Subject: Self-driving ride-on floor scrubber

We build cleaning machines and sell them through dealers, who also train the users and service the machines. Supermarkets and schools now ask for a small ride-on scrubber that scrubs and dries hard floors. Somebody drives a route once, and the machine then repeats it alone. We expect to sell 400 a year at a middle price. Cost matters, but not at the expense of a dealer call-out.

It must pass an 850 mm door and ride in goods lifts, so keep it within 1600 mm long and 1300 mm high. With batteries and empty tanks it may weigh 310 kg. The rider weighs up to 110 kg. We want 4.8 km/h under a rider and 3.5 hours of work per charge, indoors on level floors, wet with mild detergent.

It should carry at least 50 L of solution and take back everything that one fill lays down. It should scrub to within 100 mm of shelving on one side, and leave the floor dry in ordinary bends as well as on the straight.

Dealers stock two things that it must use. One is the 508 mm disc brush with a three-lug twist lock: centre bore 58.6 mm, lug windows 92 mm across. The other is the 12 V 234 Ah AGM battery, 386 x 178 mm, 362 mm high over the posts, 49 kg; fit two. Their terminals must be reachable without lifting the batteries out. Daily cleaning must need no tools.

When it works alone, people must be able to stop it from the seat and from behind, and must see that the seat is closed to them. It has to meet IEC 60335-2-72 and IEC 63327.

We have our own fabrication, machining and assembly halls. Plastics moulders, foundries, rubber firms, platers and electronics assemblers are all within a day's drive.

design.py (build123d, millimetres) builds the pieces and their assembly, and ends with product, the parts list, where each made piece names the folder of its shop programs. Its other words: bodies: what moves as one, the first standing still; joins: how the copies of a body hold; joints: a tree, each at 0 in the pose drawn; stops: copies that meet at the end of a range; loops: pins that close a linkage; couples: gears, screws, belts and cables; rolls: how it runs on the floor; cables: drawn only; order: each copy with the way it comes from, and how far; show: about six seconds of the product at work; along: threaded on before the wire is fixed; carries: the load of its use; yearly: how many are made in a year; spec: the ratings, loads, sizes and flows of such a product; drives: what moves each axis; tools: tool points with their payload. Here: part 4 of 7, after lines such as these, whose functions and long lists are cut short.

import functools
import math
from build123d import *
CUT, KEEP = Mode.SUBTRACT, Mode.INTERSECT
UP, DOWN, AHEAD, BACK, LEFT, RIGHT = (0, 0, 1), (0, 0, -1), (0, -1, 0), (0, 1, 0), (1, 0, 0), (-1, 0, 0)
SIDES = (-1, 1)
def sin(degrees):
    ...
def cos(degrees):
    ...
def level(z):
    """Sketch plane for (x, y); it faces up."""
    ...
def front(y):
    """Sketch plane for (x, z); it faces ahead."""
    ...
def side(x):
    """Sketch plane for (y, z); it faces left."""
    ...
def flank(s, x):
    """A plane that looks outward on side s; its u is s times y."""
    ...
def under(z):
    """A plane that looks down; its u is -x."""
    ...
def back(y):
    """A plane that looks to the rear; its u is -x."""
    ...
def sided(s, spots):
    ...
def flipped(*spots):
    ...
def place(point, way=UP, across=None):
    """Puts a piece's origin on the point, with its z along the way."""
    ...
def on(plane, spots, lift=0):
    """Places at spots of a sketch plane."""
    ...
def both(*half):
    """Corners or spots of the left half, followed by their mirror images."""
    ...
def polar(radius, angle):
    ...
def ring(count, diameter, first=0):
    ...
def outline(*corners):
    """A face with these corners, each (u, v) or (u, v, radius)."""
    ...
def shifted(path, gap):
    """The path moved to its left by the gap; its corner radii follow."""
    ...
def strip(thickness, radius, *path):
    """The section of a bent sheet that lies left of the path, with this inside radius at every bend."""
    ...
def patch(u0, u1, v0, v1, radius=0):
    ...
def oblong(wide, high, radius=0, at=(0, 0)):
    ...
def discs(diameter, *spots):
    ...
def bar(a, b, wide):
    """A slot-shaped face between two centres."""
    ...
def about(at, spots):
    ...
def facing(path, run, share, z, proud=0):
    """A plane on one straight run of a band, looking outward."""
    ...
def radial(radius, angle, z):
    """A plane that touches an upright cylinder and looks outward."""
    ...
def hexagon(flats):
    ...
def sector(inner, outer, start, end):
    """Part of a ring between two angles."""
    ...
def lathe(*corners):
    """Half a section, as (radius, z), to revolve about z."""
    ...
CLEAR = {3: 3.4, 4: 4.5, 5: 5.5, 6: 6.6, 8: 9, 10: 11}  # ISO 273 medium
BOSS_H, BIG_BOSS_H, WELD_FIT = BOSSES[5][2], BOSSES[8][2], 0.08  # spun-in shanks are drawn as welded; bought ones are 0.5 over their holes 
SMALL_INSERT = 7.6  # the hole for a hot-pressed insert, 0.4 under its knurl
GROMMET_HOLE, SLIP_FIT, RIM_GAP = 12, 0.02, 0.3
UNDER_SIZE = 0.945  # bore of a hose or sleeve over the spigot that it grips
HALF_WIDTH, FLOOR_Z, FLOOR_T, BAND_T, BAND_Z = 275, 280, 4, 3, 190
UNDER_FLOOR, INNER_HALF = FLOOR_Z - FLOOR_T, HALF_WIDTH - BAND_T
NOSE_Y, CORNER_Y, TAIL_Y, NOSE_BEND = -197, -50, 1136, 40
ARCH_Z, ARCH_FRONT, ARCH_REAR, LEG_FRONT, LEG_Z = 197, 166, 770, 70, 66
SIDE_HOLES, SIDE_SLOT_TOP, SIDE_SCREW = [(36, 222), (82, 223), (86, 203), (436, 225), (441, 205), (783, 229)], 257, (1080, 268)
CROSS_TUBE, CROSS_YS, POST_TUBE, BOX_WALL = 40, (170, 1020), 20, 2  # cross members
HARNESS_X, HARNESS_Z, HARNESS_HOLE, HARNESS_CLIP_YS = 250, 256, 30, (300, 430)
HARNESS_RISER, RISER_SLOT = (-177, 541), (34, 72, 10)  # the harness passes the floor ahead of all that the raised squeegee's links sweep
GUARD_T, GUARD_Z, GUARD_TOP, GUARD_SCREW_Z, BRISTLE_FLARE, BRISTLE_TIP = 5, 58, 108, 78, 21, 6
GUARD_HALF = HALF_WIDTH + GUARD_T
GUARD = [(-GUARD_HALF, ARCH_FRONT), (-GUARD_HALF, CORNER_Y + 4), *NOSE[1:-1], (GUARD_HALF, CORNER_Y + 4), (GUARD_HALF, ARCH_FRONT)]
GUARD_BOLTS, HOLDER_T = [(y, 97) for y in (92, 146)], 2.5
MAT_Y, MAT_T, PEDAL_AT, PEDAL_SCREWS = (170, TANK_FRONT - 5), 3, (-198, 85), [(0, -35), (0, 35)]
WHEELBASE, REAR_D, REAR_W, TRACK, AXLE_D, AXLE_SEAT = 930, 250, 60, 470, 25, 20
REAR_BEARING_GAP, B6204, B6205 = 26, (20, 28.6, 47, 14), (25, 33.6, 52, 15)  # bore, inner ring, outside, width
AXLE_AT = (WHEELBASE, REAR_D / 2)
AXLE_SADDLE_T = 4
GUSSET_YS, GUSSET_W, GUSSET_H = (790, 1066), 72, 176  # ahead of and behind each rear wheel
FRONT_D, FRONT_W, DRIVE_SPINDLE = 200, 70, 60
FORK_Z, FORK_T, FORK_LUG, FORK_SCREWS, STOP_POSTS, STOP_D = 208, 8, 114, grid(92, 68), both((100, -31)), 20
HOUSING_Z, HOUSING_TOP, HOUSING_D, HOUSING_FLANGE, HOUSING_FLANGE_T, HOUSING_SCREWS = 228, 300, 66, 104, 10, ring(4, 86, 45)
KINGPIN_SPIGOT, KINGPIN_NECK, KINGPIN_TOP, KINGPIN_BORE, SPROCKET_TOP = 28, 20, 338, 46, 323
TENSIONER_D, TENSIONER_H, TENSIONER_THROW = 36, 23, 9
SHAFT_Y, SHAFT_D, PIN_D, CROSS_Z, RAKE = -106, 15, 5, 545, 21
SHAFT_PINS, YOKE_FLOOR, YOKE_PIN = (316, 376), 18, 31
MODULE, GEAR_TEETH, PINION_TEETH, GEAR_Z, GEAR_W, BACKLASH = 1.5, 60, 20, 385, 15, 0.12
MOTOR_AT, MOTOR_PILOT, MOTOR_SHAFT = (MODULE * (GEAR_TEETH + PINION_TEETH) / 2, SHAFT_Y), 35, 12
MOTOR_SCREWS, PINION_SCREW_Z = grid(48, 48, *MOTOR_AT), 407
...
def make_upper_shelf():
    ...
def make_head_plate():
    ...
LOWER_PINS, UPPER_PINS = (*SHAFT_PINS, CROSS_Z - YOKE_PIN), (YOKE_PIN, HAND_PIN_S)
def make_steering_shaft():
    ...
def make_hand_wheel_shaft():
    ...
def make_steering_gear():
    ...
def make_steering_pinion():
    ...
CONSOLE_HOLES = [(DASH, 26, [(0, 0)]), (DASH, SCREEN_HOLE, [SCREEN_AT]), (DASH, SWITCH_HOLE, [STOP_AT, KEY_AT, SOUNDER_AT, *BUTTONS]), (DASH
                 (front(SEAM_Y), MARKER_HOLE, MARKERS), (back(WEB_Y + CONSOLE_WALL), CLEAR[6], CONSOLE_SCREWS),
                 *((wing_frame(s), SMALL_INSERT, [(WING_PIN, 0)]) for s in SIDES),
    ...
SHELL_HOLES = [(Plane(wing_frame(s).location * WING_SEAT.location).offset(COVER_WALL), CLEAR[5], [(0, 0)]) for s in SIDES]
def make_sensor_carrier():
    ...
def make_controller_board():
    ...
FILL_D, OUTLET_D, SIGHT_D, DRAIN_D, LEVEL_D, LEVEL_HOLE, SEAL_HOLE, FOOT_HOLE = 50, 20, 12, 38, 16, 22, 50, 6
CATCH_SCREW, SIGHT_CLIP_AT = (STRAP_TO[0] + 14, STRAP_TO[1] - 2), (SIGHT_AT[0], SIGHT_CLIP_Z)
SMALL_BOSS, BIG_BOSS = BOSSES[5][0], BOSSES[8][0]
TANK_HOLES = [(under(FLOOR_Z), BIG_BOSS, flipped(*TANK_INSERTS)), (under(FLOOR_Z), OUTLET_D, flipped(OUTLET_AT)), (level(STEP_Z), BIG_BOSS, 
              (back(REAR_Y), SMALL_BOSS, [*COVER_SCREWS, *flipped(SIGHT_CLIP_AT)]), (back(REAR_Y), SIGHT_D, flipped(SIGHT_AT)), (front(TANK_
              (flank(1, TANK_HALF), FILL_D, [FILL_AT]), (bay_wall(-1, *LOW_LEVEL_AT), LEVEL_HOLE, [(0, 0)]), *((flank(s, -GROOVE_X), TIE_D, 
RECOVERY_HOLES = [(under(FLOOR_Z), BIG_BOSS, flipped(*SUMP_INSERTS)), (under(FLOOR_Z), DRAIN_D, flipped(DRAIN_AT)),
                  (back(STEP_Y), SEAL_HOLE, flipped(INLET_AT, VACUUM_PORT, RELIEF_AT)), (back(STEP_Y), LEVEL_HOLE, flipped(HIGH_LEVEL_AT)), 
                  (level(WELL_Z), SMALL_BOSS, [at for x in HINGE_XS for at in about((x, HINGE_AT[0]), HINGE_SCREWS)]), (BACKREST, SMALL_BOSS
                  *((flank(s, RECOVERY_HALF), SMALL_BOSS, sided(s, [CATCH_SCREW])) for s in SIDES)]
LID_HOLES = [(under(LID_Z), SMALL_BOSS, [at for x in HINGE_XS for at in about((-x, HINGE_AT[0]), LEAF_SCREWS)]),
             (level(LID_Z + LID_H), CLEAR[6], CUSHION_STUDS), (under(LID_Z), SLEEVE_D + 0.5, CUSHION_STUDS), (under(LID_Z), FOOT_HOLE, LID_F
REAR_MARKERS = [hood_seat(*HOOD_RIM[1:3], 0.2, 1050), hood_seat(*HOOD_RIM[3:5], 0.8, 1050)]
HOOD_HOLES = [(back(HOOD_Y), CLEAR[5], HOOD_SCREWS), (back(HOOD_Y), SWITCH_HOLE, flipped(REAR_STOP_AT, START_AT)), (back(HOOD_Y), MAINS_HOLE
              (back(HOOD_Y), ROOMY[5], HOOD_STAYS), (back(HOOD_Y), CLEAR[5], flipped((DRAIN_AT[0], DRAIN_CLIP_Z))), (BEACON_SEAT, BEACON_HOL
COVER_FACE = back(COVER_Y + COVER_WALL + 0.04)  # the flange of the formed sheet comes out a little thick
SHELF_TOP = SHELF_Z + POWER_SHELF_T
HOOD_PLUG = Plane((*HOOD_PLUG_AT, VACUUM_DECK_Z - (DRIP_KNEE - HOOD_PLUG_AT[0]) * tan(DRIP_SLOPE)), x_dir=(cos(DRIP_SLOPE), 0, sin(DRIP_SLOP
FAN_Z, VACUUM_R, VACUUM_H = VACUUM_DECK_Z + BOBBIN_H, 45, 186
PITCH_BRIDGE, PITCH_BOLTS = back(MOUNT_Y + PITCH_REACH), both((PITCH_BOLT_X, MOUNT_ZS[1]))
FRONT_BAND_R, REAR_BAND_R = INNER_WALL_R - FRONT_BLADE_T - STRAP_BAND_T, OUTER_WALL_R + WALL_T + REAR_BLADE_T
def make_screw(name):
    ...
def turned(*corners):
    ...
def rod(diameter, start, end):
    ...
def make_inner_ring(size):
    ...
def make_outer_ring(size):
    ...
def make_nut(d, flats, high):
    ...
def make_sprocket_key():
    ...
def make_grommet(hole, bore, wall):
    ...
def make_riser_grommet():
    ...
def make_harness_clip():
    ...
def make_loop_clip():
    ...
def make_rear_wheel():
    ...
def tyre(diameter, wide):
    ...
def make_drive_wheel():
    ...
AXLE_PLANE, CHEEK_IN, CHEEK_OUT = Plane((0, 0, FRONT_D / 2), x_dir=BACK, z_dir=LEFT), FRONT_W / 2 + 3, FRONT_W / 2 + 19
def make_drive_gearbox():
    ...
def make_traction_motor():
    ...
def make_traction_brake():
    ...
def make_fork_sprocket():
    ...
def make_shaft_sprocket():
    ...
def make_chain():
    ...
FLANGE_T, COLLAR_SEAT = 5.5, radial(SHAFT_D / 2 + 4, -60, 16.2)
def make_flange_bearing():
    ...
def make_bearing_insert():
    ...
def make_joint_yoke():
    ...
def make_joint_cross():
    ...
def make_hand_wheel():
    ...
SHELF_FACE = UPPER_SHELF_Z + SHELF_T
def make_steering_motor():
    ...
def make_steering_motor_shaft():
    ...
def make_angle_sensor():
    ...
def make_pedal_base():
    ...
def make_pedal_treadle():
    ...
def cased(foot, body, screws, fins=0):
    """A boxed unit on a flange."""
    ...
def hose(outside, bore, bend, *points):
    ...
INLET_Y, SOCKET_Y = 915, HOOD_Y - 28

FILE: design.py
def make_suction_inlet():
    r, end, neck = PORT_D / 2, HOOD_Y - INLET_Y - 35, HOOD_Y - SOCKET_Y
    return turned((r - 2, -end), (r, -end), (r, -neck - 8), (r + 3, -neck - 2), (r + 3, 0), (r, 0), (r, -neck), (r - 2, -neck))


def make_inlet_elbow():
    x, z = INLET_AT
    return hose(PORT_D + 6, PORT_D * UNDER_SIZE, 30, (x, STEP_Y - 10, z), (x, INLET_Y, z), (x, INLET_Y, z - 31))


def make_pipe_bend(x, z):
    return hose(PORT_D, 38, 27, (x, SOCKET_Y, z), (x, HOSE_Y, z), (x, HOSE_Y, z - 60))


def make_relief_valve():
    r = PORT_D / 2
    return turned((r - 3, -20), (r, -20), (r, 1.5), (r + 5, 1.5), (r + 5, 36, 4), (0, 36), (0, 30), (r - 3, 30))


CUFF = place((0, CHANNEL_R, CUFF_Z), (*polar(cos(CUFF_RISE), 90 - CUFF_TURN), sin(CUFF_RISE)))


def make_squeegee_elbow():
    return hose(STUB_D + 6, STUB_D * UNDER_SIZE, 28, (0, CHANNEL_R, TOP_Z + TOP_T + 3), CUFF.position, (CUFF * Pos(0, 0, CUFF_L)).position)


def make_vacuum_duct():
    return hose(PORT_D + 6, PORT_D * UNDER_SIZE, 26, (*VACUUM_AT, FAN_Z - 2), (*VACUUM_AT, VACUUM_PORT[1]), (VACUUM_AT[0], STEP_Y + 2, VACUUM_PORT[1]))


HORN = Plane((0, -48, 66), x_dir=AHEAD, z_dir=RIGHT)


def make_vacuum_motor():
    with BuildPart() as motor:
        revolve(lathe((0, -17), (PORT_D / 2, -17), (PORT_D / 2, 0), (72.5, 0, 6), (72.5, 92, 8), (VACUUM_R, 92), (VACUUM_R, VACUUM_H, 8), (0, VACUUM_H)), Axis.Z)
        for ear in VACUUM_EARS:
            extrude(bar((0.7 * ear[0], 0.7 * ear[1]), ear, 20) - discs(CLEAR[6], ear), amount=4)
        extrude(HORN * discs(40), amount=105)
        revolve(lathe((0, -17), (18, -17), (18, 3), (69, 3), (69, 88), (5.03, 88), (5.03, 104), (26, 104), (26, 166), (5.03, 166), (5.03, 178), (0, 178)), Axis.Z, mode=CUT)
        extrude(HORN * discs(35), amount=105, mode=CUT)
        for angle in range(20, 360, 90):  # cooling air enters at the top, passes the windings, and leaves above the fan casing
            revolve(lathe((20, 104), (50, 104), (50, 114), (41, 114), (41, 156), (50, 156), (50, 166), (20, 166)).rotate(Axis.Z, angle), Axis.Z, 50, mode=CUT)
        extrude(level(VACUUM_H) * discs(4, *COWL_SCREWS), amount=-8, mode=CUT)
    return motor.part


def make_vacuum_fan():
    stages = [corner for z in (14, 38, 62) for corner in ((5, z), (58, z), (58, z + 8), (5, z + 8))]
    return turned((0, 12), (5, 12), *stages, (5, 104.2), (25.5, 104.2), (25.5, 165.8), (5, 165.8), (5, 177), (0, 177))


def make_muffler():
    return turned((20, 85), (23, 85), (28, 110), (28, 195), (PORT_D / 2, 200), (PORT_D / 2, 220), (17.5, 220), (17.5, 105), (20, 105))


def make_exhaust_elbow():
    (x, z), y = EXHAUST_AT, VACUUM_AT[1] + HORN.origin.Y
    return hose(PORT_D + 4, PORT_D * UNDER_SIZE, 28, (VACUUM_AT[0] - 202, y, z), (x, y, z), (x, HOOD_Y, z))


def make_vibration_mount():
    return turned((0, -12), (3, -12), (3, 0), (10, 0), (10, BOBBIN_H), (3, BOBBIN_H), (3, BOBBIN_H - 10), (0, BOBBIN_H - 10))


FLOAT_AT, FLOAT_Z, FLOAT_SEAT, FLOAT_D, CAGE_TOP = (VACUUM_PORT[0], 916), 692, 768, 50, 780  # the ball shuts the pipe while the water is still below the tank's mouth


def make_standpipe():
    x, z = VACUUM_PORT
    with BuildPart() as standpipe:
        add(hose(PORT_D, 34, 26, (x, STEP_Y + 27, z), (*FLOAT_AT, z), (*FLOAT_AT, FLOAT_SEAT)))
        extrude(front(STEP_Y - RECOVERY_WALL - 2) * (discs(SEAL_HOLE + 4, VACUUM_PORT) - discs(34, VACUUM_PORT)), amount=3)  # the collar stops on the tank's seal
    return standpipe.part


def make_float_cage():
    r = FLOAT_D / 2 + 2
    with BuildPart() as cage:
        revolve(lathe((0, FLOAT_Z), (r + 2, FLOAT_Z), (r + 2, CAGE_TOP), (PORT_D / 2, CAGE_TOP), (PORT_D / 2, FLOAT_SEAT), (r, FLOAT_SEAT), (r, FLOAT_Z + 2), (0, FLOAT_Z + 2)), Axis.Z)
        for angle in (0, 60, 120):
            extrude(radial(0, angle, 0) * patch(-10, 10, FLOAT_Z + 6, FLOAT_SEAT - 3), amount=FLOAT_D, both=True, mode=CUT)
    return cage.part


def make_float_ball():
    with BuildPart() as ball:
        Sphere(FLOAT_D / 2)
    return ball.part


def make_hatch_knob():
    with BuildPart() as knob:
        revolve(lathe((0, -10), (2.5, -10), (2.5, 0), (7.5, 0), (7.5, 9), (12.5, 11), (12.5, 18, 2), (0, 18)), Axis.Z)
        extrude(level(8) * discs(12, *ring(5, 31)), amount=11, mode=CUT)
    return knob.part


# ---------------------------------------------------------------- bought: seat, straps, guard

def make_seat_cushion():
    foot = LID_Z + LID_H
    with BuildPart() as cushion:
        extrude(level(foot) * patch(-LID_HALF - 3, LID_HALF + 3, *LID_Y, 50), amount=CUSHION_H)
        fillet(cushion.faces().sort_by(Axis.Z)[-1].edges(), 34)
        fillet(cushion.faces().sort_by(Axis.Z)[0].edges(), 12)
        extrude(level(foot) * discs(6, *CUSHION_STUDS), amount=16, mode=CUT)
    return cushion.part


def make_lid_foot():
    r = FOOT_HOLE / 2
    return turned((0, -LID_FOOT_H), (9, -LID_FOOT_H), (10, 0), (r + 0.2, 0), (r + 0.2, LID_WALL), (r + 0.7, LID_WALL), (r - 0.5, LID_WALL + 4), (0, LID_WALL + 4))


def make_lid_sleeve():
    bore, top = CLEAR[6] / 2, LID_Z + LID_H - LID_WALL - 0.1 - SLEEVE_Z
    return turned((bore, -1), (8, -1), (8, 0), (SLEEVE_D / 2, 0), (SLEEVE_D / 2, top), (bore, top))


def make_backrest():
    with BuildPart() as pad:
        extrude(patch(-160, 160, 98, 254, 45), amount=46)
        fillet(pad.faces().sort_by(Axis.Z)[0].edges(), 12)
        fillet(pad.faces().sort_by(Axis.Z)[-1].edges(), 26)
        extrude(discs(CLEAR[5], *BACKREST_SCREWS), amount=3, mode=CUT)
        extrude(level(3) * discs(12, *BACKREST_SCREWS), amount=50, mode=CUT)
    return pad.part


FOOT_SEAT, LEAF_SEAT = WELL_Z + BOSS_H - HINGE_AT[1], LID_Z - BOSS_H - HINGE_AT[1]


def make_hinge_foot():
    with BuildPart() as leaf:
        extrude(level(FOOT_SEAT) * (patch(-22, 22, -33, -8) - discs(CLEAR[5], *HINGE_SCREWS)), amount=HINGE_T)
        for s in SIDES:
            extrude(side(s * 15) * (discs(12) + patch(-9, 0, FOOT_SEAT, -3)), amount=7, both=True)
        extrude(Plane.YZ * discs(6), amount=10, both=True)
    return leaf.part


def make_hinge_leaf():
    with BuildPart() as leaf:
        extrude(level(LEAF_SEAT) * (outline(*both((7.8, 4), (7.8, 10), (12, 16), (12, 71, 6))) - discs(CLEAR[5], *LEAF_SCREWS)), amount=-HINGE_T)
        extrude(Plane.YZ * (discs(12) - discs(6)), amount=7.8, both=True)
    return leaf.part


def make_strap_reel():
    with BuildPart() as reel:
        extrude(oblong(60, 102, 6), amount=REEL_H)
        extrude(discs(CLEAR[5], *REEL_SCREWS), amount=3, mode=CUT)
        extrude(level(3) * discs(11, *REEL_SCREWS), amount=REEL_H, mode=CUT)
        for s in SIDES:  # heads of the screws that close its case
            seat = Plane((s * 30, -38, 38), z_dir=(s, 0, 0))
            extrude(seat * discs(9), amount=2.5, taper=30)
            extrude(seat.offset(1) * hexagon(3), amount=2, mode=CUT)
    return reel.part


def make_left_strap():
    (x, y, z), flank_x, half = console_flank(1, CONSOLE_NECK).from_local_coords((*STRAP_FROM, REEL_H - 0.5)), RECOVERY_HALF + 0.3, STRAP_W / 2
    run = [(y, z), STRAP_TURN, STRAP_TO]
    with BuildPart() as strap:
        extrude(level(700) * strip(STRAP_T, 20, (flank_x, STRAP_TO[0]), (flank_x, STRAP_TURN[0]), (x, y)), amount=300)
        extrude(Plane.YZ * outline((y - 2, z - half), *((v, w - half) for v, w in run[1:]), *((v, w + half) for v, w in run[:0:-1]), (y - 2, z + half)), amount=300, mode=KEEP)
    return strap.part


def make_right_strap():
    with BuildPart() as strap:
        add(mirror(make_left_strap(), Plane.YZ, mode=Mode.PRIVATE))
    return strap.part


def make_strap_catch():
    with BuildPart() as catch:
        extrude(oblong(28, 54, 4) - discs(CLEAR[5]), amount=BOSS_H + 3)
        extrude(oblong(24, 50, 2), amount=BOSS_H, mode=CUT)
    return catch.part


def guard_band(z, near, far):
    """A level section that runs round the guard, from near to far outside its face."""
    return level(z) * strip(far - near, NOSE_BEND + GUARD_T + near, *shifted(GUARD, -far))


def make_bristle_holder():
    with BuildPart() as holder:
        extrude(guard_band(GUARD_Z, 0, HOLDER_T), amount=28)
        extrude(guard_band(GUARD_Z, 0, 9), amount=11)
        extrude(guard_band(GUARD_Z, 1, 8), amount=8, mode=CUT)
        for run, share in HOLDER_SCREWS:
            extrude(facing(GUARD, run, share, GUARD_SCREW_Z) * discs(CLEAR[5]), amount=HOLDER_T, mode=CUT)
    return holder.part


def make_bristles():
    with BuildPart() as bristles:
        loft([guard_band(GUARD_Z, 1, 8), guard_band(BRISTLE_TIP, BRISTLE_FLARE - 12, BRISTLE_FLARE)], ruled=True)
        extrude(guard_band(GUARD_Z, 1, 8), amount=8)
        for run, (a, b) in enumerate(zip(GUARD, GUARD[1:])):
            tufts = round(math.dist(a, b) / 13)
            for k in range(1, tufts):
                extrude(facing(GUARD, run, k / tufts, 0) * outline((-1, 0), (1, 0), (0.3, 44), (-0.3, 44)), amount=BRISTLE_FLARE + 4, mode=CUT)
    return bristles.part


# ---------------------------------------------------------------- bought: deck and squeegee

GEARBOX_Z, BRUSH_MOTOR_Z, KEY_SPAN = MOTOR_PLATE_Z + MOTOR_PLATE_T, 160, (62, 90)


def make_brush_gearbox():
    with BuildPart() as case:
        extrude(level(GEARBOX_Z) * oblong(110, 110, 18), amount=92)
        fillet(case.faces().sort_by(Axis.Z)[-1].edges(), 10)
        extrude(level(GEARBOX_Z) * discs(50), amount=-MOTOR_PLATE_T)
        extrude(side(30) * discs(96, (0, BRUSH_MOTOR_Z)), amount=36)
        extrude(level(MOTOR_PLATE_Z) * discs(25.06), amount=60, mode=CUT)
        extrude(level(GEARBOX_Z) * discs(8, *GEARBOX_SCREWS), amount=15, mode=CUT)
        extrude(level(130) * discs(40), amount=20, mode=CUT)
    return case.part


def make_brush_shaft():
    r = (BRUSH_SHAFT - SLIP_FIT) / 2
    with BuildPart() as shaft:
        revolve(lathe((4, HUB_Z + 1), (r, HUB_Z + 1), (r, HUB_TOP), (12.5, HUB_TOP), (12.5, 130.1), (19.9, 130.1), (19.9, 149.9), (12.5, 149.9), (12.5, 160), (0, 160), (0, HUB_Z + 22), (4, HUB_Z + 22)), Axis.Z)
        extrude(side(r - 2) * patch(-2.98, 2.98, *KEY_SPAN, 2.98), amount=4.5)
    return shaft.part


BLOCK_Z, BLOCK_TOP, UNLOCK = 38, 70, 60


def make_brush_block():
    bore, window, roof, half = HUB_D / 2 + 1.3, LUG_R + 1, HUB_Z + LUG_T, LUG_SPAN / 2 + 0.3
    with BuildPart() as block:
        revolve(lathe((bore, BLOCK_Z), (238, BLOCK_Z), (238, 56, 5), (200, 58), (196, 50), (152, 50), (148, 58), (70, 58), (64, BLOCK_TOP), (bore + 3, BLOCK_TOP), (bore, BLOCK_TOP - 3)), Axis.Z)
        for a in LUG_ANGLES:
            extrude(level(HUB_Z - 0.1) * sector(20, window, a - half, a + UNLOCK + LUG_SPAN / 2 + 12), amount=LUG_T + 0.1, mode=CUT)
            extrude(level(HUB_Z - 0.1) * sector(20, window, a + UNLOCK - LUG_SPAN / 2 - 12, a + UNLOCK + LUG_SPAN / 2 + 11), amount=20, mode=CUT)
            extrude(level(HUB_Z - 0.1) * sector(20, 36, a - half - 11, a + half + 11), amount=LUG_T + 0.1 + DETENT, mode=CUT)
            loft([level(roof) * sector(20, window, a - half, a + half + 3), level(roof + DETENT) * sector(20, window, a - half, a + half)], ruled=True, mode=CUT)  # lifted, the brush drops behind this ramp
        extrude(level(BLOCK_Z) * discs(10, *ring(8, 350)), amount=20, mode=CUT)  # the solution runs through these
    return block.part


def make_brush_bristles():
    with BuildPart() as bristles:
        for inner, outer in ((184, 236), (100, 166)):
            revolve(lathe((inner + 4, 0), (outer + (BRUSH_D / 2 - 236) * (outer / 236) ** 4, 0), (outer, BLOCK_Z - 2), (inner, BLOCK_Z - 2)), Axis.Z)
        extrude(level(BLOCK_Z - 2) * (discs(472) - discs(200) - discs(10, *ring(8, 350))), amount=2)
    return bristles.part


RAM_HALF, RAM_SLOT = 11, LINK_T + 0.6


def make_deck_actuator():
    with BuildPart() as case:
        extrude(Plane.YZ * (bar((0, 0), (0, 30), 22) - discs(RAM_PIN)), amount=RAM_HALF, both=True)
        extrude(level(-12) * oblong(RAM_SLOT, 30), amount=40, mode=CUT)
        extrude(level(28) * patch(-58, 21, -21, 21, 18), amount=40)
        extrude(level(68) * discs(32), amount=102)
        extrude(level(68) * discs(38, (-37, 0)), amount=84)
        extrude(level(90) * discs(20.1), amount=90, mode=CUT)
    return case.part


def make_deck_actuator_rod():
    with BuildPart() as ram:
        extrude(level(100) * discs(20), amount=RAM_L - 134)
        extrude(Plane.YZ * (outline((-11, RAM_L - 39), (11, RAM_L - 39), (11, RAM_L + 11, 11), (-11, RAM_L + 11, 11)) - discs(RAM_PIN, (0, RAM_L))), amount=RAM_HALF, both=True)
        extrude(level(RAM_L - 32) * oblong(RAM_SLOT, 30), amount=44, mode=CUT)
    return ram.part


def make_squeegee_actuator():
    with BuildPart() as case:
        extrude(Plane.YZ * (bar((0, 0), (0, 14), 16) - discs(YOKE_PIN_D)), amount=SMALL_RAM_EYE / 2, both=True)
        extrude(level(12) * patch(-38, 13, -14, 14, 12), amount=26)
        extrude(level(38) * discs(20), amount=48)
        extrude(level(38) * discs(24, (-24, 0)), amount=46)
        extrude(level(40) * discs(12.1), amount=50, mode=CUT)
    return case.part


def make_squeegee_actuator_rod():
    ends = (0, SMALL_RAM_L), (0, SMALL_RAM_L + SQUEEGEE_SLOT)
    with BuildPart() as ram:
        extrude(level(45) * discs(12), amount=SMALL_RAM_L - 50)
        extrude(Plane.YZ * (bar(*ends, 16) - bar(*ends, YOKE_PIN_D)), amount=SMALL_RAM_EYE / 2, both=True)
    return ram.part


def make_star_knob():
    with BuildPart() as knob:
        revolve(lathe((0, 14), (4, 14), (4, 0), (10, 0), (10, 12), (20, 14), (20, 24, 3), (0, 24)), Axis.Z)
        extrude(level(11) * discs(20, *ring(5, 49)), amount=14, mode=CUT)
    return knob.part


def make_pitch_bolt():  # DIN 444 B
    with BuildPart() as bolt:
        extrude(Plane.YZ * discs(18), amount=PITCH_EYE / 2, both=True)
        extrude(discs(8), amount=PITCH_BOLT_L)
        extrude(Plane.YZ * discs(YOKE_PIN_D), amount=PITCH_EYE, both=True, mode=CUT)
    return bolt.part


CASTOR_AXLE = 5


def make_castor_fork():
    inside, (crown, top) = CASTOR_W / 2 + 0.3, CASTOR_STEM
    with BuildPart() as fork:
        extrude(Plane.YZ * outline(*both((7, -7, 7), (7, crown))), amount=inside + 1.5, both=True)
        extrude(Plane.YZ * oblong(CASTOR_D, 2 * (crown - 3)), amount=inside, both=True, mode=CUT)
        extrude(Plane.YZ * discs(CASTOR_AXLE), amount=inside, both=True)
        extrude(level(crown) * discs(8), amount=top - crown)
    return fork.part


def make_castor_wheel():
    bore, half = CASTOR_AXLE / 2 + 0.05, CASTOR_W / 2
    return turned((bore, -half), (CASTOR_D / 2, -half, 3), (CASTOR_D / 2, half, 3), (bore, half))


LATCH_SPAN, LATCH_R = (163, SQUEEGEE_SPAN[1]), REAR_BAND_R + STRAP_BAND_T


def make_band_latch():
    start, end = LATCH_SPAN
    with BuildPart() as latch:
        extrude(level(28) * sector(LATCH_R, LATCH_R + 2, start, end - 4), amount=20)
        extrude(level(30) * sector(LATCH_R + 2, LATCH_R + 13, start + 1, start + 4), amount=16)
        extrude(level(31) * sector(LATCH_R + 11, LATCH_R + 14, start - 4, start + 6), amount=14)  # lever
        for z in (28, 45):
            extrude(level(z) * (sector(LATCH_R + 5, LATCH_R + 8, start + 2, end + 0.6) + sector(OUTER_WALL_R - 2, LATCH_R + 8, end, end + 0.6)), amount=3)  # bail
    return latch.part


# ---------------------------------------------------------------- where the copies stand

HERE = [Location()]
REAR_AXLE = place((0, *AXLE_AT), LEFT, BACK)
HUBS = [place((s * TRACK / 2, *AXLE_AT), (s, 0, 0), BACK) for s in SIDES]
SHAFT, PINION, FAN = Pos(0, SHAFT_Y), Pos(*MOTOR_AT) * Rot(0, 0, 180 / PINION_TEETH), Pos(*VACUUM_AT, FAN_Z)
FLANGE_BEARINGS = [place((0, SHAFT_Y, LOWER_SHELF_Z), DOWN, LEFT), Pos(0, SHAFT_Y, SHELF_FACE), RAKED.offset(HEAD_PLATE_S).location]
KINGPIN_BEARINGS = [Pos(0, 0, HOUSING_Z), Pos(0, 0, HOUSING_TOP - B6205[3])]
WHEEL_BEARINGS = [hub * Pos(0, 0, z) for hub in HUBS for z in (-REAR_BEARING_GAP / 2 - B6204[3], REAR_BEARING_GAP / 2)]
LIDARS, DEPTH_CAMERA = [LOWER_LIDAR.location, UPPER_LIDAR.location], on(front(SEAM_Y), [(0, DEPTH_Z)])[0]
SIDE_DEPTHS = [on(console_flank(s, CONSOLE_HALF), sided(s, [SIDE_DEPTH_AT]))[0] for s in SIDES]
REELS = [on(console_flank(s, CONSOLE_NECK), sided(s, [REEL_AT]))[0] for s in SIDES]
CATCHES = [on(flank(s, RECOVERY_HALF), sided(s, [CATCH_SCREW]))[0] for s in SIDES]
STOPS = [*on(DASH, [STOP_AT]), *on(back(HOOD_Y), flipped(REAR_STOP_AT))]
MAINS_INLET = on(back(MAINS_Y), flipped(MAINS_AT))[0]
HINGES, PEDAL, PLUG = [Pos(x, *HINGE_AT) for x in HINGE_XS], Pos(*PEDAL_AT, FLOOR_Z), on(under(SHELF_Z), flipped(PLUG_AT))[0]
HOSE_CLIPS = on(back(HOOD_Y), flipped((DRAIN_AT[0], DRAIN_CLIP_Z))) + on(back(COVER_Y), flipped(SIGHT_CLIP_AT))
CONTROLLER = on(WEB, [(0, CONTROLLER_Z)], STANDOFF_H - SUPPORT_T)[0]
RELAYS, FILLER = Pos(*RELAY_AT, SHELF_Z + STANDOFF_H), on(flank(1, TANK_HALF), [FILL_AT])[0]
DECK_RAM = place((LEVER_X, *RAM_FOOT), (0, LEVER_PIN[0] - RAM_FOOT[0], LEVER_PIN[1] - RAM_FOOT[1]), LEFT)
SMALL_RAM = DECK * place((0, YOKE_Y, YOKE_ZS[0]), (0, YOKE_RUN, MOUNT_ZS[1] - YOKE_ZS[0]), LEFT)
LINK_PIVOTS = [(y, z) for y, zs in ((HANGER_Y, HANGER_ZS), (DECK_AT[1] + CHEEK_Y, CHEEK_ZS)) for z in zs]  # hanger lower, upper; deck lower, upper
YOKE_PIVOTS = [(DECK_AT[1] + y, z) for y, zs in ((YOKE_Y, YOKE_ZS), (MOUNT_Y, MOUNT_ZS)) for z in zs]  # swing plate lower, upper; mount lower, upper
YOKE_OUT, RAM_GRIP = YOKE_LEG + SIDE_PLAY + YOKE_T, 2 * RAM_HALF + 0.3
ROLLER_Z, ROLLER_SHOULDER, LINK_SHOULDER = TOP_Z + TOP_T, 20, BUSH_FLANGE + LINK_T + 2 * LINK_PLAY
CHARGER_FUSE = on(flank(-1, SADDLE_HALF - VACUUM_AT[0]), sided(-1, [CHARGER_FUSE_AT]))[0]
FRONT_EYE = on(front(PANEL_Y), [(0, EYE_Z)], 1)[0]  # on its gasket, squeezed
LEVELS = [bay_wall(-1, *LOW_LEVEL_AT).location, *on(back(STEP_Y), flipped(HIGH_LEVEL_AT))]
BATTERIES = [Pos(0, y, BATTERY_Z) * Rot(0, 0, turn) for y, turn in zip(BATTERY_YS, (180, 0))]  # the front one is turned, so that its plus faces the rear one's minus
PLUS_POSTS, MINUS_POSTS = ([at * Pos(*post, BATTERY[2] + 10) for at in BATTERIES] for post in both(PLUS_POST))
TAP, TANK_WASHER_T, SHELF_WASHER_T, COVER_WASHER_T = Pos(OUTLET_AT[0], TAP_Y, FEED_Z), 3, 3, 2
STRAINER, TIES = on(HATCH, [BASKET_AT])[0], [place((s * GROOVE_X, y, GROOVE_Z), (-s, 0, 0)) for y in TIE_YS for s in SIDES]
END_CAPS = [DECK * Rot(0, 0, angle - s) for s, angle in zip(SIDES, SQUEEGEE_SPAN)]
FLAP_SEATS = [cap * place((CHANNEL_R, s * (WALL_T / 2 + FLAP_T), BLADE_SCREW_Z), (0, s, 0)) for s, cap in zip(SIDES, END_CAPS)]
CASTOR_AXLES = [DECK * Pos(*at, BLADE_SET + CASTOR_D / 2) for at in CASTORS]
LOOP_CLIPS = [Pos(*FORK_CLIP_AT, FORK_Z + FORK_T), *on(front(CLIP_LUG_Y), [(FRAME_CLIP_X, LOOP_Z)])]


def across(x, spots):
    """Places on both sides of the deck's middle, x from it, looking outward."""
    return [place((DECK_AT[0] + s * x, y, z), (s, 0, 0), BACK) for y, z in spots for s in SIDES]


def within(frames, spots, lift):
    return [frame * Pos(u, v, lift) for frame in frames for u, v in spots]


def beneath(z, spots):
    return on(under(z), flipped(*spots))


def behind(screw, grip):
    """Places for the nuts of these screws."""
    return [at * Pos(0, 0, -grip) * Rot(180) for at in FIXINGS[screw][1]]


def ring_nuts(holes, wall):
    return [at * Rot(180) for plane, diameter, spots in holes if diameter == SWITCH_HOLE for at in on(plane, spots, -wall)]


def inserts(table, size):
    return [at for plane, d, spots in table if d == size for at in on(plane, spots)]


# Every screw that has no lock nut is set with medium thread lock.
FIXINGS = {
    "Guard bolt": ("ISO7380 M6x16", [at for s in SIDES for at in on(flank(s, GUARD_HALF), sided(s, GUARD_BOLTS))]),
    "Holder screw": ("ISO7380 M5x8", [facing(GUARD, run, share, GUARD_SCREW_Z, HOLDER_T).location for run, share in HOLDER_SCREWS]),
    "Nose screw": ("ISO7380 M5x8", on(front(NOSE_Y), NOSE_SCREWS)),
    "Lidar screw": ("ISO7380 M4x8", [at * Rot(180, 0, 0) for at in within(LIDARS, LIDAR_SCREWS, -BAND_T)]),
    "Pedal screw": ("ISO7380 M5x12", beneath(UNDER_FLOOR, about(PEDAL_AT, PEDAL_SCREWS))),
    "Axle screw, thread lock": ("ISO7380 M10x25", [place((s * HALF_WIDTH, *AXLE_AT), (s, 0, 0)) for s in SIDES]),
    "Housing screw": ("ISO7380 M8x12", on(level(FLOOR_Z), HOUSING_SCREWS)),
    "Fork screw": ("ISO4762 M8x20", on(level(FORK_Z + FORK_T), FORK_SCREWS)),
    "Loop clip screw": ("ISO7380 M6x16", [at * Pos(0, 0, -grip) * Rot(180) for at, grip in zip(LOOP_CLIPS, (FORK_T, LINK_T))]),
    "Base screw": ("ISO7380 M8x12", beneath(UNDER_FLOOR, BASE_SCREWS)),
    "Tensioner screw": ("ISO7380 M8x25", beneath(UNDER_FLOOR, [TENSIONER_AT])),
    "Bearing screw": ("ISO7380 M6x12", within(FLANGE_BEARINGS, FLANGE_BOLTS, FLANGE_T)),
    "Motor screw": ("ISO7380 M5x12", on(level(SHELF_FACE + 6), MOTOR_SCREWS)),
    "Angle sensor screw": ("ISO7380 M4x8", on(level(LOWER_SHELF_Z + SHELF_T + 3), ANGLE_SCREWS)),
    "Board screw": ("ISO7045 M3x6", within([CONTROLLER], CONTROLLER_HOLES, BOARD_T) + within([RELAYS], RELAY_HOLES, BOARD_T)),
    "Carrier screw": ("ISO7380 M5x8", [at for s in SIDES for at in on(flank(s, SUPPORT_HALF), sided(s, CARRIER_SCREWS))]),
    "Depth camera screw": ("ISO7380 M4x8", on(back(SEAM_Y + SUPPORT_T), about((0, DEPTH_Z), DEPTH_SCREWS))),
    "Panel screw": ("ISO7380 M4x8", on(front(PANEL_Y), [CHIN_SCREW]) + on(BROW, BROW_SCREWS)),
    "Console screw": ("ISO7380 M6x16", on(back(WEB_Y + CONSOLE_WALL), CONSOLE_SCREWS, 1.6)),
    "Screen screw": ("ISO7380 M5x10", on(DASH, about(SCREEN_AT, SCREEN_SCREWS), 3)),
    "Side camera screw": ("ISO7380 M5x10", within(SIDE_DEPTHS, SIDE_DEPTH_SCREWS, 3)),
    "Shield screw": ("ISO7380 M5x10", on(DASH, SHIELD_SCREWS, SHIELD_T)),
    "Wing bracket screw": ("ISO7380 M5x10", within([wing_frame(s).location for s in SIDES], [(WING_PIN, 0)], SUPPORT_T)),
    "Wing screw": ("ISO7380 M5x8", [plane.location for plane, _, _ in SHELL_HOLES]),

    "Foot screw": ("ISO7380 M5x10", beneath(UNDER_FLOOR, FOOT_SPOTS)),
    "Reel screw": ("ISO7380 M5x10", within(REELS, REEL_SCREWS, 3)),
    "Catch screw": ("ISO7380 M5x10", within(CATCHES, [(0, 0)], BOSS_H + 3)),
    "Tank screw": ("ISO7380 M8x16", beneath(UNDER_FLOOR - TANK_WASHER_T, TANK_INSERTS + SUMP_INSERTS)),
    "Tray screw": ("ISO7380 M6x12", beneath(UNDER_FLOOR, TRAY_SCREWS)),
    "Guide screw": ("ISO7380 M8x12", beneath(UNDER_FLOOR, GUIDES)),
    "Terminal screw": ("ISO4762 M8x12", [PLUS_POSTS[1] * Pos(0, 0, 3)]),  # the cables' lugs have screws like it
    "Side screw": ("ISO7380 M5x8", [at for s in SIDES for at in on(flank(s, HALF_WIDTH), sided(s, [SIDE_SCREW]))]),
    "Shelf screw": ("ISO7380 M8x16", on(level(SHELF_TOP), SHELF_INSERTS, SHELF_WASHER_T)),
    "Valve screw": ("ISO7380 M4x8", beneath(UNDER_FLOOR - 4, about((OUTLET_AT[0], VALVE_Y), VALVE_SCREWS))),
    "Connector screw": ("ISO7380 M4x12", within([CHARGER_FUSE], FUSE_SCREWS, UNIT_FOOT)),
    "Vacuum screw": ("ISO7380 M6x12", within([FAN], VACUUM_EARS, 4)),
    "Cowl screw": ("ISO7380 M4x8", within([FAN], COWL_SCREWS, VACUUM_H + COWL_WALL)),
    "Hood screw": ("ISO7380 M5x8", on(back(HOOD_Y), HOOD_SCREWS)),
    "Cover screw": ("ISO7380 M5x12", on(COVER_FACE, COVER_SCREWS, COVER_WASHER_T)),
    "Stay screw": ("ISO7380 M5x12", on(back(HOOD_Y), HOOD_STAYS, COVER_WASHER_T)),
    "Conduit screw": ("ISO7380 M5x10", on(front(TANK_APEX), CONDUIT_CLIPS, BOSS_H + 3)),
    "Drain clip screw": ("ISO7380 M5x16", [HOSE_CLIPS[0] * Pos(0, 0, 3)]),
    "Sight clip screw": ("ISO7380 M5x10", [HOSE_CLIPS[1] * Pos(0, 0, 3)]),
    "Cushion screw": ("ISO7380 M6x50", beneath(SLEEVE_Z - 1, CUSHION_STUDS)),
    "Leaf screw": ("ISO7380 M5x10", on(*LID_HOLES[0][::2], BOSS_H + HINGE_T)),
    "Hinge screw": ("ISO7380 M5x10", within(HINGES, HINGE_SCREWS, FOOT_SEAT + HINGE_T)),
    "Backrest screw": ("ISO7380 M5x8", on(HATCH, BACKREST_SCREWS, HATCH_T + 3)),
    "Gearbox screw": ("ISO4762 M8x16", [DECK * at for at in beneath(MOTOR_PLATE_Z, GEARBOX_SCREWS)]),
    "Deck screw": ("ISO7380 M6x30", [DECK * at for at in beneath(SHROUD_TOP - SHROUD_T, DECK_SCREWS)]),
    "Hub screw, thread lock": ("ISO4762 M8x20", beneath(HUB_Z - 3, [DECK_AT])),
    "Skirt screw": ("ISO7380 M5x16", [DECK * radial(SHROUD_R + SKIRT_T + STRAP_BAND_T, a, SKIRT_SCREW_Z).location for a in SKIRT_ANGLES]),
    "Front blade screw": ("ISO7380 M5x10", [DECK * radial(FRONT_BAND_R + 0.05, a, BLADE_SCREW_Z).location * Rot(180, 0, 0) * Pos(0, 0, 0.09) for a in FRONT_BLADE_ANGLES]),
    "Rear blade screw": ("ISO7380 M5x12", [DECK * radial(LATCH_R, a, BLADE_SCREW_Z).location for a in REAR_BLADE_ANGLES]),
    "Flap screw": ("ISO7380 M5x12", within(FLAP_SEATS, [(0, 0)], FLAP_WASHER_T)),
}

PLACES = {
    **{name: spots for name, (_, spots) in FIXINGS.items()},
    "Side plate": [Pos(s * (HALF_WIDTH - BAND_T / 2)) for s in SIDES],
    "Cross member": [Pos(0, y, UNDER_FLOOR - CROSS_TUBE / 2) for y in CROSS_YS],
    "Axle gusset": [Pos(s * INNER_HALF, y, UNDER_FLOOR) * Rot(0, 0, 90 - 90 * s) for s in SIDES for y in GUSSET_YS],
    "Guard post": [Pos(s * (INNER_HALF - POST_TUBE / 2), LEG_FRONT, LEG_Z) for s in SIDES],
    "Axle saddle": [Pos(s * (INNER_HALF - AXLE_SADDLE_T / 2), *AXLE_AT) for s in SIDES],
    "Stop post": [Pos(*at, FRONT_D) for at in STOP_POSTS],
    "Stop buffer": [Pos(*at, FRONT_D + 1) for at in STOP_POSTS],
    "Deck hanger": [Pos(DECK_AT[0] + s * (CHEEK_HALF - LINK_T / 2)) for s in SIDES],
    "Rear wheel": HUBS, "Rear tyre": HUBS, "Wheel bearing inner": WHEEL_BEARINGS, "Wheel bearing outer": WHEEL_BEARINGS,
    "Bearing spacer": [hub * Pos(0, 0, -REAR_BEARING_GAP / 2) for hub in HUBS],
    "Axle spacer": [hub * Pos(0, 0, REAR_BEARING_GAP / 2 + B6204[3]) for hub in HUBS],
    "Kingpin bearing inner": KINGPIN_BEARINGS, "Kingpin bearing outer": KINGPIN_BEARINGS,
    "Column gusset": [Pos(s * (SUPPORT_HALF - SUPPORT_T / 2)) for s in SIDES],
    "Flange bearing": FLANGE_BEARINGS, "Bearing insert": FLANGE_BEARINGS, "Collar screw": [at * COLLAR_SEAT.location for at in FLANGE_BEARINGS],
    "Joint yoke": [place((0, SHAFT_Y, CROSS_Z), DOWN, BACK), RAKED.location],
    "Cross pin": [*(place((0, SHAFT_Y + 14, z), AHEAD) for z in LOWER_PINS), place(RAKED.from_local_coords((0, 14, YOKE_PIN)), -RAKED.y_dir)],
    "Standoff": on(front(WEB_Y), about((0, CONTROLLER_Z), CONTROLLER_HOLES)) + on(level(SHELF_Z), about(RELAY_AT, RELAY_HOLES)),
    "Lidar": LIDARS, "Lidar window": LIDARS,
    "Panel bracket": [Pos(u) for u, _ in BROW_SCREWS],
    "Depth camera emitter": [DEPTH_CAMERA * Pos(0, s * 21) for s in SIDES],
    "Side camera": [on(console_flank(s, CONSOLE_HALF), sided(s, [SIDE_EYE]))[0] for s in SIDES], "Side depth camera": SIDE_DEPTHS,
    "Marker lamp": on(front(SEAM_Y), MARKERS), "Rear marker lamp": [seat.location for seat in REAR_MARKERS],
    "Stop button": STOPS, "Push button": on(DASH, BUTTONS),
    "Wing bracket": [wing_frame(s).location for s in SIDES], "Foot bracket": [foot_frame(s).location for s in SIDES],
    "Strap reel": REELS, "Strap catch": CATCHES,
    "Tank insert": inserts(TANK_HOLES + RECOVERY_HOLES, BIG_BOSS), "Tank washer": beneath(UNDER_FLOOR, TANK_INSERTS + SUMP_INSERTS), "Shelf washer": on(level(SHELF_TOP), SHELF_INSERTS),
    "Tank plug": TIES[:4], "Long tank plug": TIES[4:], "Tank strut": on(BACKREST, STRUTS), "Louvre": on(back(HOOD_Y), flipped(*VENTS)),
    "Hatch knob": on(HATCH, HATCH_KNOBS, HATCH_T), "Hatch pad": on(HATCH, HATCH_PADS), "Backrest nut": behind("Backrest screw", 3 + HATCH_T),
    "Basket stud": [at * Rot(180) for at in within([STRAINER], BASKET_STUDS, HATCH_T)], "Basket nut": [at * Rot(180) for at in within([STRAINER], BASKET_STUDS, -BASKET_T)],
    "Hood plug stud": on(HOOD_PLUG, HOOD_PLUG_SCREWS, -DRIP_T), "Hood plug nut": on(HOOD_PLUG, HOOD_PLUG_SCREWS, UNIT_FOOT),
    "Slide tape": [Pos(s * SLIDE_X) for s in SIDES], "Tray guide": on(level(FLOOR_Z), GUIDES), "Pull loop": [Pos(x) for x in PULL_XS],
    "Cover washer": on(COVER_FACE, COVER_SCREWS), "Stay washer": on(back(HOOD_Y), HOOD_STAYS), "Hood stay": on(back(STEP_Y), HOOD_STAYS, BOSS_H),
    "Conduit clip": on(front(TANK_APEX), CONDUIT_CLIPS, BOSS_H), "Shelf grommet": on(level(SHELF_TOP), LEAD_HOLES), "Tray nut": on(level(TRAY_Z + TRAY_T), TRAY_SCREWS),
    "Plug stud": beneath(SHELF_TOP, about(PLUG_AT, PLUG_SCREWS)), "Plug nut": within([PLUG], PLUG_SCREWS, UNIT_FOOT),
    "Drip stud": on(level(VACUUM_DECK_Z - POWER_SHELF_T), DRIP_STUDS), "Drip nut": on(level(VACUUM_DECK_Z + DRIP_T), DRIP_STUDS),
    "Tank seal": on(back(STEP_Y), flipped(INLET_AT, VACUUM_PORT, RELIEF_AT)), "Floor grommet": on(level(FLOOR_Z), WIRE_HOLES),
    "Console washer": on(back(WEB_Y + CONSOLE_WALL), CONSOLE_SCREWS), "Lid sleeve": on(level(SLEEVE_Z), CUSHION_STUDS),
    "Battery": BATTERIES, "Battery strap": [Pos(0, y) for y in STRAP_YS],
    "Vibration mount": on(level(VACUUM_DECK_Z), about(VACUUM_AT, VACUUM_EARS)),
    "Torque hinge foot": HINGES, "Torque hinge leaf": HINGES,
    "Console insert": inserts(CONSOLE_HOLES, SMALL_INSERT), "Lid insert": inserts(LID_HOLES, SMALL_BOSS), "Solution tank insert": inserts(TANK_HOLES, SMALL_BOSS), "Recovery tank insert": inserts(RECOVERY_HOLES, SMALL_BOSS),
    "Guard nut": behind("Guard bolt", GUARD_T + BAND_T), "Nose nut": behind("Nose screw", 2 * BAND_T), "Carrier nut": behind("Carrier screw", 2 * SUPPORT_T),
    "Console nut": on(WEB, CONSOLE_SCREWS), "Panel nut": on(back(SEAM_Y + SUPPORT_T), [CHIN_SCREW]) + behind("Panel screw", COVER_WALL + SHIELD_T)[1:],
    "Wing bracket nut": behind("Wing screw", COVER_WALL + SUPPORT_T), "Foot nut": behind("Foot screw", FLOOR_T + SUPPORT_T), "Hood nut": behind("Hood screw", COVER_WALL + POWER_SHELF_T),
    "Connector nut": behind("Connector screw", UNIT_FOOT + POWER_SHELF_T), "Drain clip nut": behind("Drain clip screw", 3 + COVER_WALL),
    "Deck nut": behind("Deck screw", SHROUD_T + 2 * RACE_H + MOTOR_PLATE_T), "Skirt nut": behind("Skirt screw", STRAP_BAND_T + SKIRT_T + SHROUD_T + 0.04),
    "Front blade nut": [DECK * radial(INNER_WALL_R + WALL_T, a, BLADE_SCREW_Z).location for a in FRONT_BLADE_ANGLES], "Rear blade nut": behind("Rear blade screw", LATCH_R - OUTER_WALL_R + 0.02),
    "Roller nut": [DECK * at for at in beneath(TOP_Z, ROLLERS)], "Bobbin nut": beneath(VACUUM_DECK_Z - POWER_SHELF_T, about(VACUUM_AT, VACUUM_EARS)),
    "Pivot nut": [at * Rot(180) for at in across(CHEEK_HALF - LINK_T, LINK_PIVOTS[:2]) + across(CHEEK_HALF - MOTOR_PLATE_T, LINK_PIVOTS[2:])],
    "Electronics stud": on(front(WEB_Y), WEB_STUDS), "Electronics nut": on(WEB, WEB_STUDS, UNIT_FOOT), "Power stud": on(level(SHELF_Z), SHELF_STUDS), "Power nut": on(level(SHELF_TOP), SHELF_STUDS, UNIT_FOOT),
    "Saddle stud": on(level(SHELF_Z), about(VACUUM_AT, SADDLE_SCREWS)), "Saddle nut": on(level(SHELF_TOP), about(VACUUM_AT, SADDLE_SCREWS), POWER_SHELF_T),
    "Earth stud": beneath(VACUUM_DECK_Z, [EARTH_AT]), "Earth nut": beneath(VACUUM_DECK_Z - POWER_SHELF_T - 1, [EARTH_AT]),
    "Console ring nut": ring_nuts(CONSOLE_HOLES, CONSOLE_WALL), "Hood ring nut": ring_nuts(HOOD_HOLES, COVER_WALL),
    "Level seal": LEVELS, "Lid foot": on(level(LID_Z), LID_FEET), "Loop clip": LOOP_CLIPS,
    "Harness bush": on(front(CROSS_YS[0] - CROSS_TUBE / 2), both((HARNESS_X, HARNESS_Z))),
    "Harness clip": [Pos(s * HARNESS_X, y, HARNESS_Z) * Rot(0, 0, 90 - 90 * s) for s, ys in zip(SIDES, (HARNESS_CLIP_YS, HARNESS_CLIP_YS[:1])) for y in ys] + [place(HOOD_TIE, LEFT, BACK)],
    "Swing stop": [DECK * Pos(*at, MOTOR_PLATE_Z - SWING_STOP_H) for at in both(polar(SWING_STOP_R, SWING_STOP_ANGLE))],
    "Swing race": [DECK * Pos(0, 0, SHROUD_TOP), DECK * place((0, 0, MOTOR_PLATE_Z), DOWN, LEFT)],
    "Deck link": [Pos(DECK_AT[0] + s * (LINK_X + LINK_T / 2), *LINK_PIVOTS[0]) * Rot(-LINK_ANGLE) for s in SIDES],
    "Lift arm": [Pos(DECK_AT[0] + s * (LINK_X + LINK_T / 2), *LINK_PIVOTS[1]) * Rot(-LINK_ANGLE) for s in SIDES],
    "Lift tube": [place((DECK_AT[0] - LINK_X, *at), LEFT) for at in TUBE_SPOTS],
    "Link bush": across(LINK_X, LINK_PIVOTS), "Link pivot": across(CHEEK_HALF + LINK_SHOULDER, LINK_PIVOTS),
    "Actuator pin": [place((LEVER_X + RAM_HALF, *at), LEFT, BACK) for at in (RAM_FOOT, LEVER_PIN)],
    "Actuator clip": [place((LEVER_X + RAM_HALF - RAM_GRIP, *at), RIGHT, UP) for at in (RAM_FOOT, LEVER_PIN)],
    "Squeegee yoke": [Pos(DECK_AT[0], *YOKE_PIVOTS[0]) * Rot(-YOKE_ANGLE) * Rot(0, 180), Pos(DECK_AT[0], *YOKE_PIVOTS[1]) * Rot(-YOKE_ANGLE)],
    "Yoke bush": across(YOKE_OUT - YOKE_T, YOKE_PIVOTS),
    "Yoke pin": [place((DECK_AT[0] + YOKE_OUT, *at), LEFT, BACK) for at in YOKE_PIVOTS],
    "Yoke clip": [place((DECK_AT[0] - YOKE_OUT - 0.5, *at), RIGHT, DOWN) for at in YOKE_PIVOTS],
    "Actuator spacer": across(SMALL_RAM_EYE / 2 + 0.2, YOKE_PIVOTS[:1]), "Rod spacer": across(SMALL_RAM_EYE / 2 + 0.2, YOKE_PIVOTS[3:]),
    "Pitch bolt": [DECK * at for at in on(PITCH_BRIDGE, PITCH_BOLTS, -PITCH_REACH)], "Pitch nut": [DECK * at for lift in (-THIN_NUT_H, SWING_T) for at in on(PITCH_BRIDGE, PITCH_BOLTS, lift)],
    "Castor fork": CASTOR_AXLES, "Castor wheel": [at * Rot(0, 90) for at in CASTOR_AXLES], "Castor nut": [DECK * Pos(*at, z) for z in (TOP_Z - THIN_NUT_H, ROLLER_Z) for at in CASTORS],
    "End cap": END_CAPS, "End flap": [cap * Pos(0, s * (WALL_T + FLAP_T) / 2) for s, cap in zip(SIDES, END_CAPS)],
    "Flap washer": FLAP_SEATS, "Flap nut": behind("Flap screw", FLAP_WASHER_T + FLAP_T + WALL_T),
    "Squeegee post": [DECK * Pos(*at, ROLLER_Z + SWING_T) for at in POSTS], "Squeegee arm": [DECK * Pos(0, 0, ROLLER_Z + SWING_T / 2) * Rot(0, turn) for turn in (0, 180)],
    "Knob stud": [DECK * Pos(*at, TOP_Z) for at in KNOBS], "Star knob": [DECK * Pos(*at, ROLLER_Z + SWING_T) for at in KNOBS],
    "End roller": [DECK * Pos(*at, ROLLER_Z + 0.2) for at in ROLLERS], "Roller screw": [DECK * Pos(*at, ROLLER_Z + ROLLER_SHOULDER) for at in ROLLERS],
}


def copies(name, piece):
    return [at * piece for at in PLACES[name]]


def screws(name):
    return copies(name, make_screw(FIXINGS[name][0]))


if __name__ == "__main__":
    assembly = Compound(children=[
        Location() * make_floor_plate(),  # Floor plate-1
        *copies("Side plate", make_side_plate()),  # Side plate
        Location() * make_nose_band(),  # Nose band-1
        Location() * make_tail_plate(),  # Tail plate-1
        *copies("Axle gusset", make_axle_gusset()),  # Axle gusset
        *copies("Axle saddle", make_axle_saddle()),  # Axle saddle
        *copies("Cross member", make_cross_member()),  # Cross member
        *copies("Guard post", make_guard_post()),  # Guard post
        *copies("Stop post", make_stop_post()),  # Stop post
        *copies("Deck hanger", make_deck_hanger()),  # Deck hanger
        Location() * make_actuator_lug(),  # Actuator lug-1
        *copies("Stop buffer", sleeve(26, STOP_D * UNDER_SIZE, 20)),  # Stop buffer
        Location() * make_front_guard(),  # Front guard-1
        Location() * make_guard_rib(),  # Guard rib-1
        Location() * make_bristle_holder(),  # Bristle holder-1
        Location() * make_bristles(),  # Bristles-1
        Location() * make_floor_mat(),  # Floor mat-1
        *copies("Floor grommet", make_grommet(GROMMET_HOLE, 8, FLOOR_T)),  # Floor grommet
        Location() * make_harness_gland(),  # Harness gland-1
        Pos(*HARNESS_RISER, FLOOR_Z) * make_riser_grommet(),  # Riser grommet-1
        *copies("Harness bush", make_grommet(HARNESS_HOLE, 27, CROSS_TUBE)),  # Harness bush
        on(front(CROSS_YS[0] - CROSS_TUBE / 2), [(0, HARNESS_Z)])[0] * make_grommet(GROMMET_HOLE, 8, CROSS_TUBE),  # Lead bush-1
        *copies("Harness clip", make_harness_clip()),  # Harness clip
        LOOP_CLIPS[1] * make_clip_lug(),  # Clip lug-1
        *copies("Loop clip", make_loop_clip()),  # Loop clip
        PEDAL * make_pedal_base(),  # Pedal base-1
        PEDAL * make_pedal_treadle(),  # Pedal treadle-1
        Location() * make_lidar_bracket(),  # Lidar bracket-1
        REAR_AXLE * make_rear_axle(),  # Rear axle-1
        *copies("Bearing spacer", make_bearing_spacer()),  # Bearing spacer
        *copies("Axle spacer", make_axle_spacer()),  # Axle spacer
        *copies("Rear wheel", make_rear_wheel()),  # Rear wheel
        *copies("Rear tyre", tyre(REAR_D, REAR_W)),  # Rear tyre
        *copies("Wheel bearing inner", make_inner_ring(B6204)),  # Wheel bearing inner
        *copies("Wheel bearing outer", make_outer_ring(B6204)),  # Wheel bearing outer
        Location() * make_kingpin_housing(),  # Kingpin housing-1
        *copies("Kingpin bearing inner", make_inner_ring(B6205)),  # Kingpin bearing inner
        *copies("Kingpin bearing outer", make_outer_ring(B6205)),  # Kingpin bearing outer
        Location() * make_kingpin(),  # Kingpin-1
        Location() * make_fork_plate(),  # Fork plate-1
        Location() * make_drive_gearbox(),  # Drive gearbox-1
        AXLE_PLANE.location * make_traction_motor(),  # Traction motor-1
        AXLE_PLANE.location * make_traction_brake(),  # Traction brake-1
        AXLE_PLANE.location * make_drive_wheel(),  # Drive wheel-1

        AXLE_PLANE.location * tyre(FRONT_D, FRONT_W),  # Drive tyre-1
        Location() * make_sprocket_key(),  # Sprocket key-1
        Location() * make_fork_sprocket(),  # Fork sprocket-1
        Pos(0, 0, SPROCKET_TOP) * make_nut(KINGPIN_NECK, 30, 10),  # Kingpin nut, thread lock-1
        Location() * make_magnet_holder(),  # Magnet holder-1
        Pos(0, 0, MAGNET_TOP - MAGNET[1]) * rod(MAGNET[0], 0, MAGNET[1]),  # Angle magnet-1
        Location() * make_chain(),  # Chain-1
        SHAFT * make_shaft_sprocket(),  # Shaft sprocket-1
        Pos(*TENSIONER_AT, FLOOR_Z + BASE_T) * Rot(0, 0, -CHAIN_SLOPE) * Pos(TENSIONER_THROW) * make_chain_tensioner(),  # Chain tensioner-1
        Location() * make_column_base(),  # Column base-1
        Location() * make_column_support(),  # Column support-1
        *copies("Column gusset", make_column_gusset()),  # Column gusset
        Location() * make_lower_shelf(),  # Lower shelf-1
        Location() * make_upper_shelf(),  # Upper shelf-1
        FLANGE_BEARINGS[2] * make_head_plate(),  # Head plate-1
        *copies("Flange bearing", make_flange_bearing()),  # Flange bearing
        *copies("Bearing insert", make_bearing_insert()),  # Bearing insert
        *copies("Collar screw", rod(4, -4, 0)),  # Collar screw
        SHAFT * make_steering_shaft(),  # Steering shaft-1
        SHAFT * make_steering_gear(),  # Steering gear-1
        PINION * make_steering_pinion(),  # Steering pinion-1
        PINION * place((11, 0, PINION_SCREW_Z), LEFT) * rod(5, -6, 0),  # Pinion screw-1
        Pos(*MOTOR_AT, SHELF_FACE) * make_steering_motor(),  # Steering motor-1
        PINION * make_steering_motor_shaft(),  # Steering motor shaft-1
        Pos(0, 0, LOWER_SHELF_Z + SHELF_T) * make_angle_sensor(),  # Angle sensor-1
        *copies("Joint yoke", make_joint_yoke()),  # Joint yoke
        Pos(0, SHAFT_Y, CROSS_Z) * make_joint_cross(),  # Joint cross-1
        *copies("Cross pin", rod(PIN_D, 0, 28)),  # Cross pin
        RAKED.location * make_hand_wheel_shaft(),  # Hand wheel shaft-1
        RAKED.location * make_hand_wheel(),  # Hand wheel-1
        place(RAKED.from_local_coords((0, -22.5, HAND_PIN_S)), RAKED.y_dir) * rod(PIN_D, 0, 45),  # Hand wheel pin-1
        on(WEB, [(0, TRACTION_Z)])[0] * cased((148, 80), (122, 80, 44), TRACTION_SCREWS),  # Traction controller-1
        CONTROLLER * make_controller_board(),  # Controller board-1
        *copies("Standoff", sleeve(STANDOFF_D, 3, STANDOFF_H)),  # Standoff
        on(WEB, [(0, COMPUTER_Z)])[0] * cased((150, 168), (150, 142, 52), COMPUTER_SCREWS, 10),  # Navigation computer-1
        on(WEB, [(0, CONVERTER_Z)])[0] * cased((96, 44), (70, 44, 28), CONVERTER_SCREWS, 6),  # DC converter-1
        Location() * make_sensor_carrier(),  # Sensor carrier-1
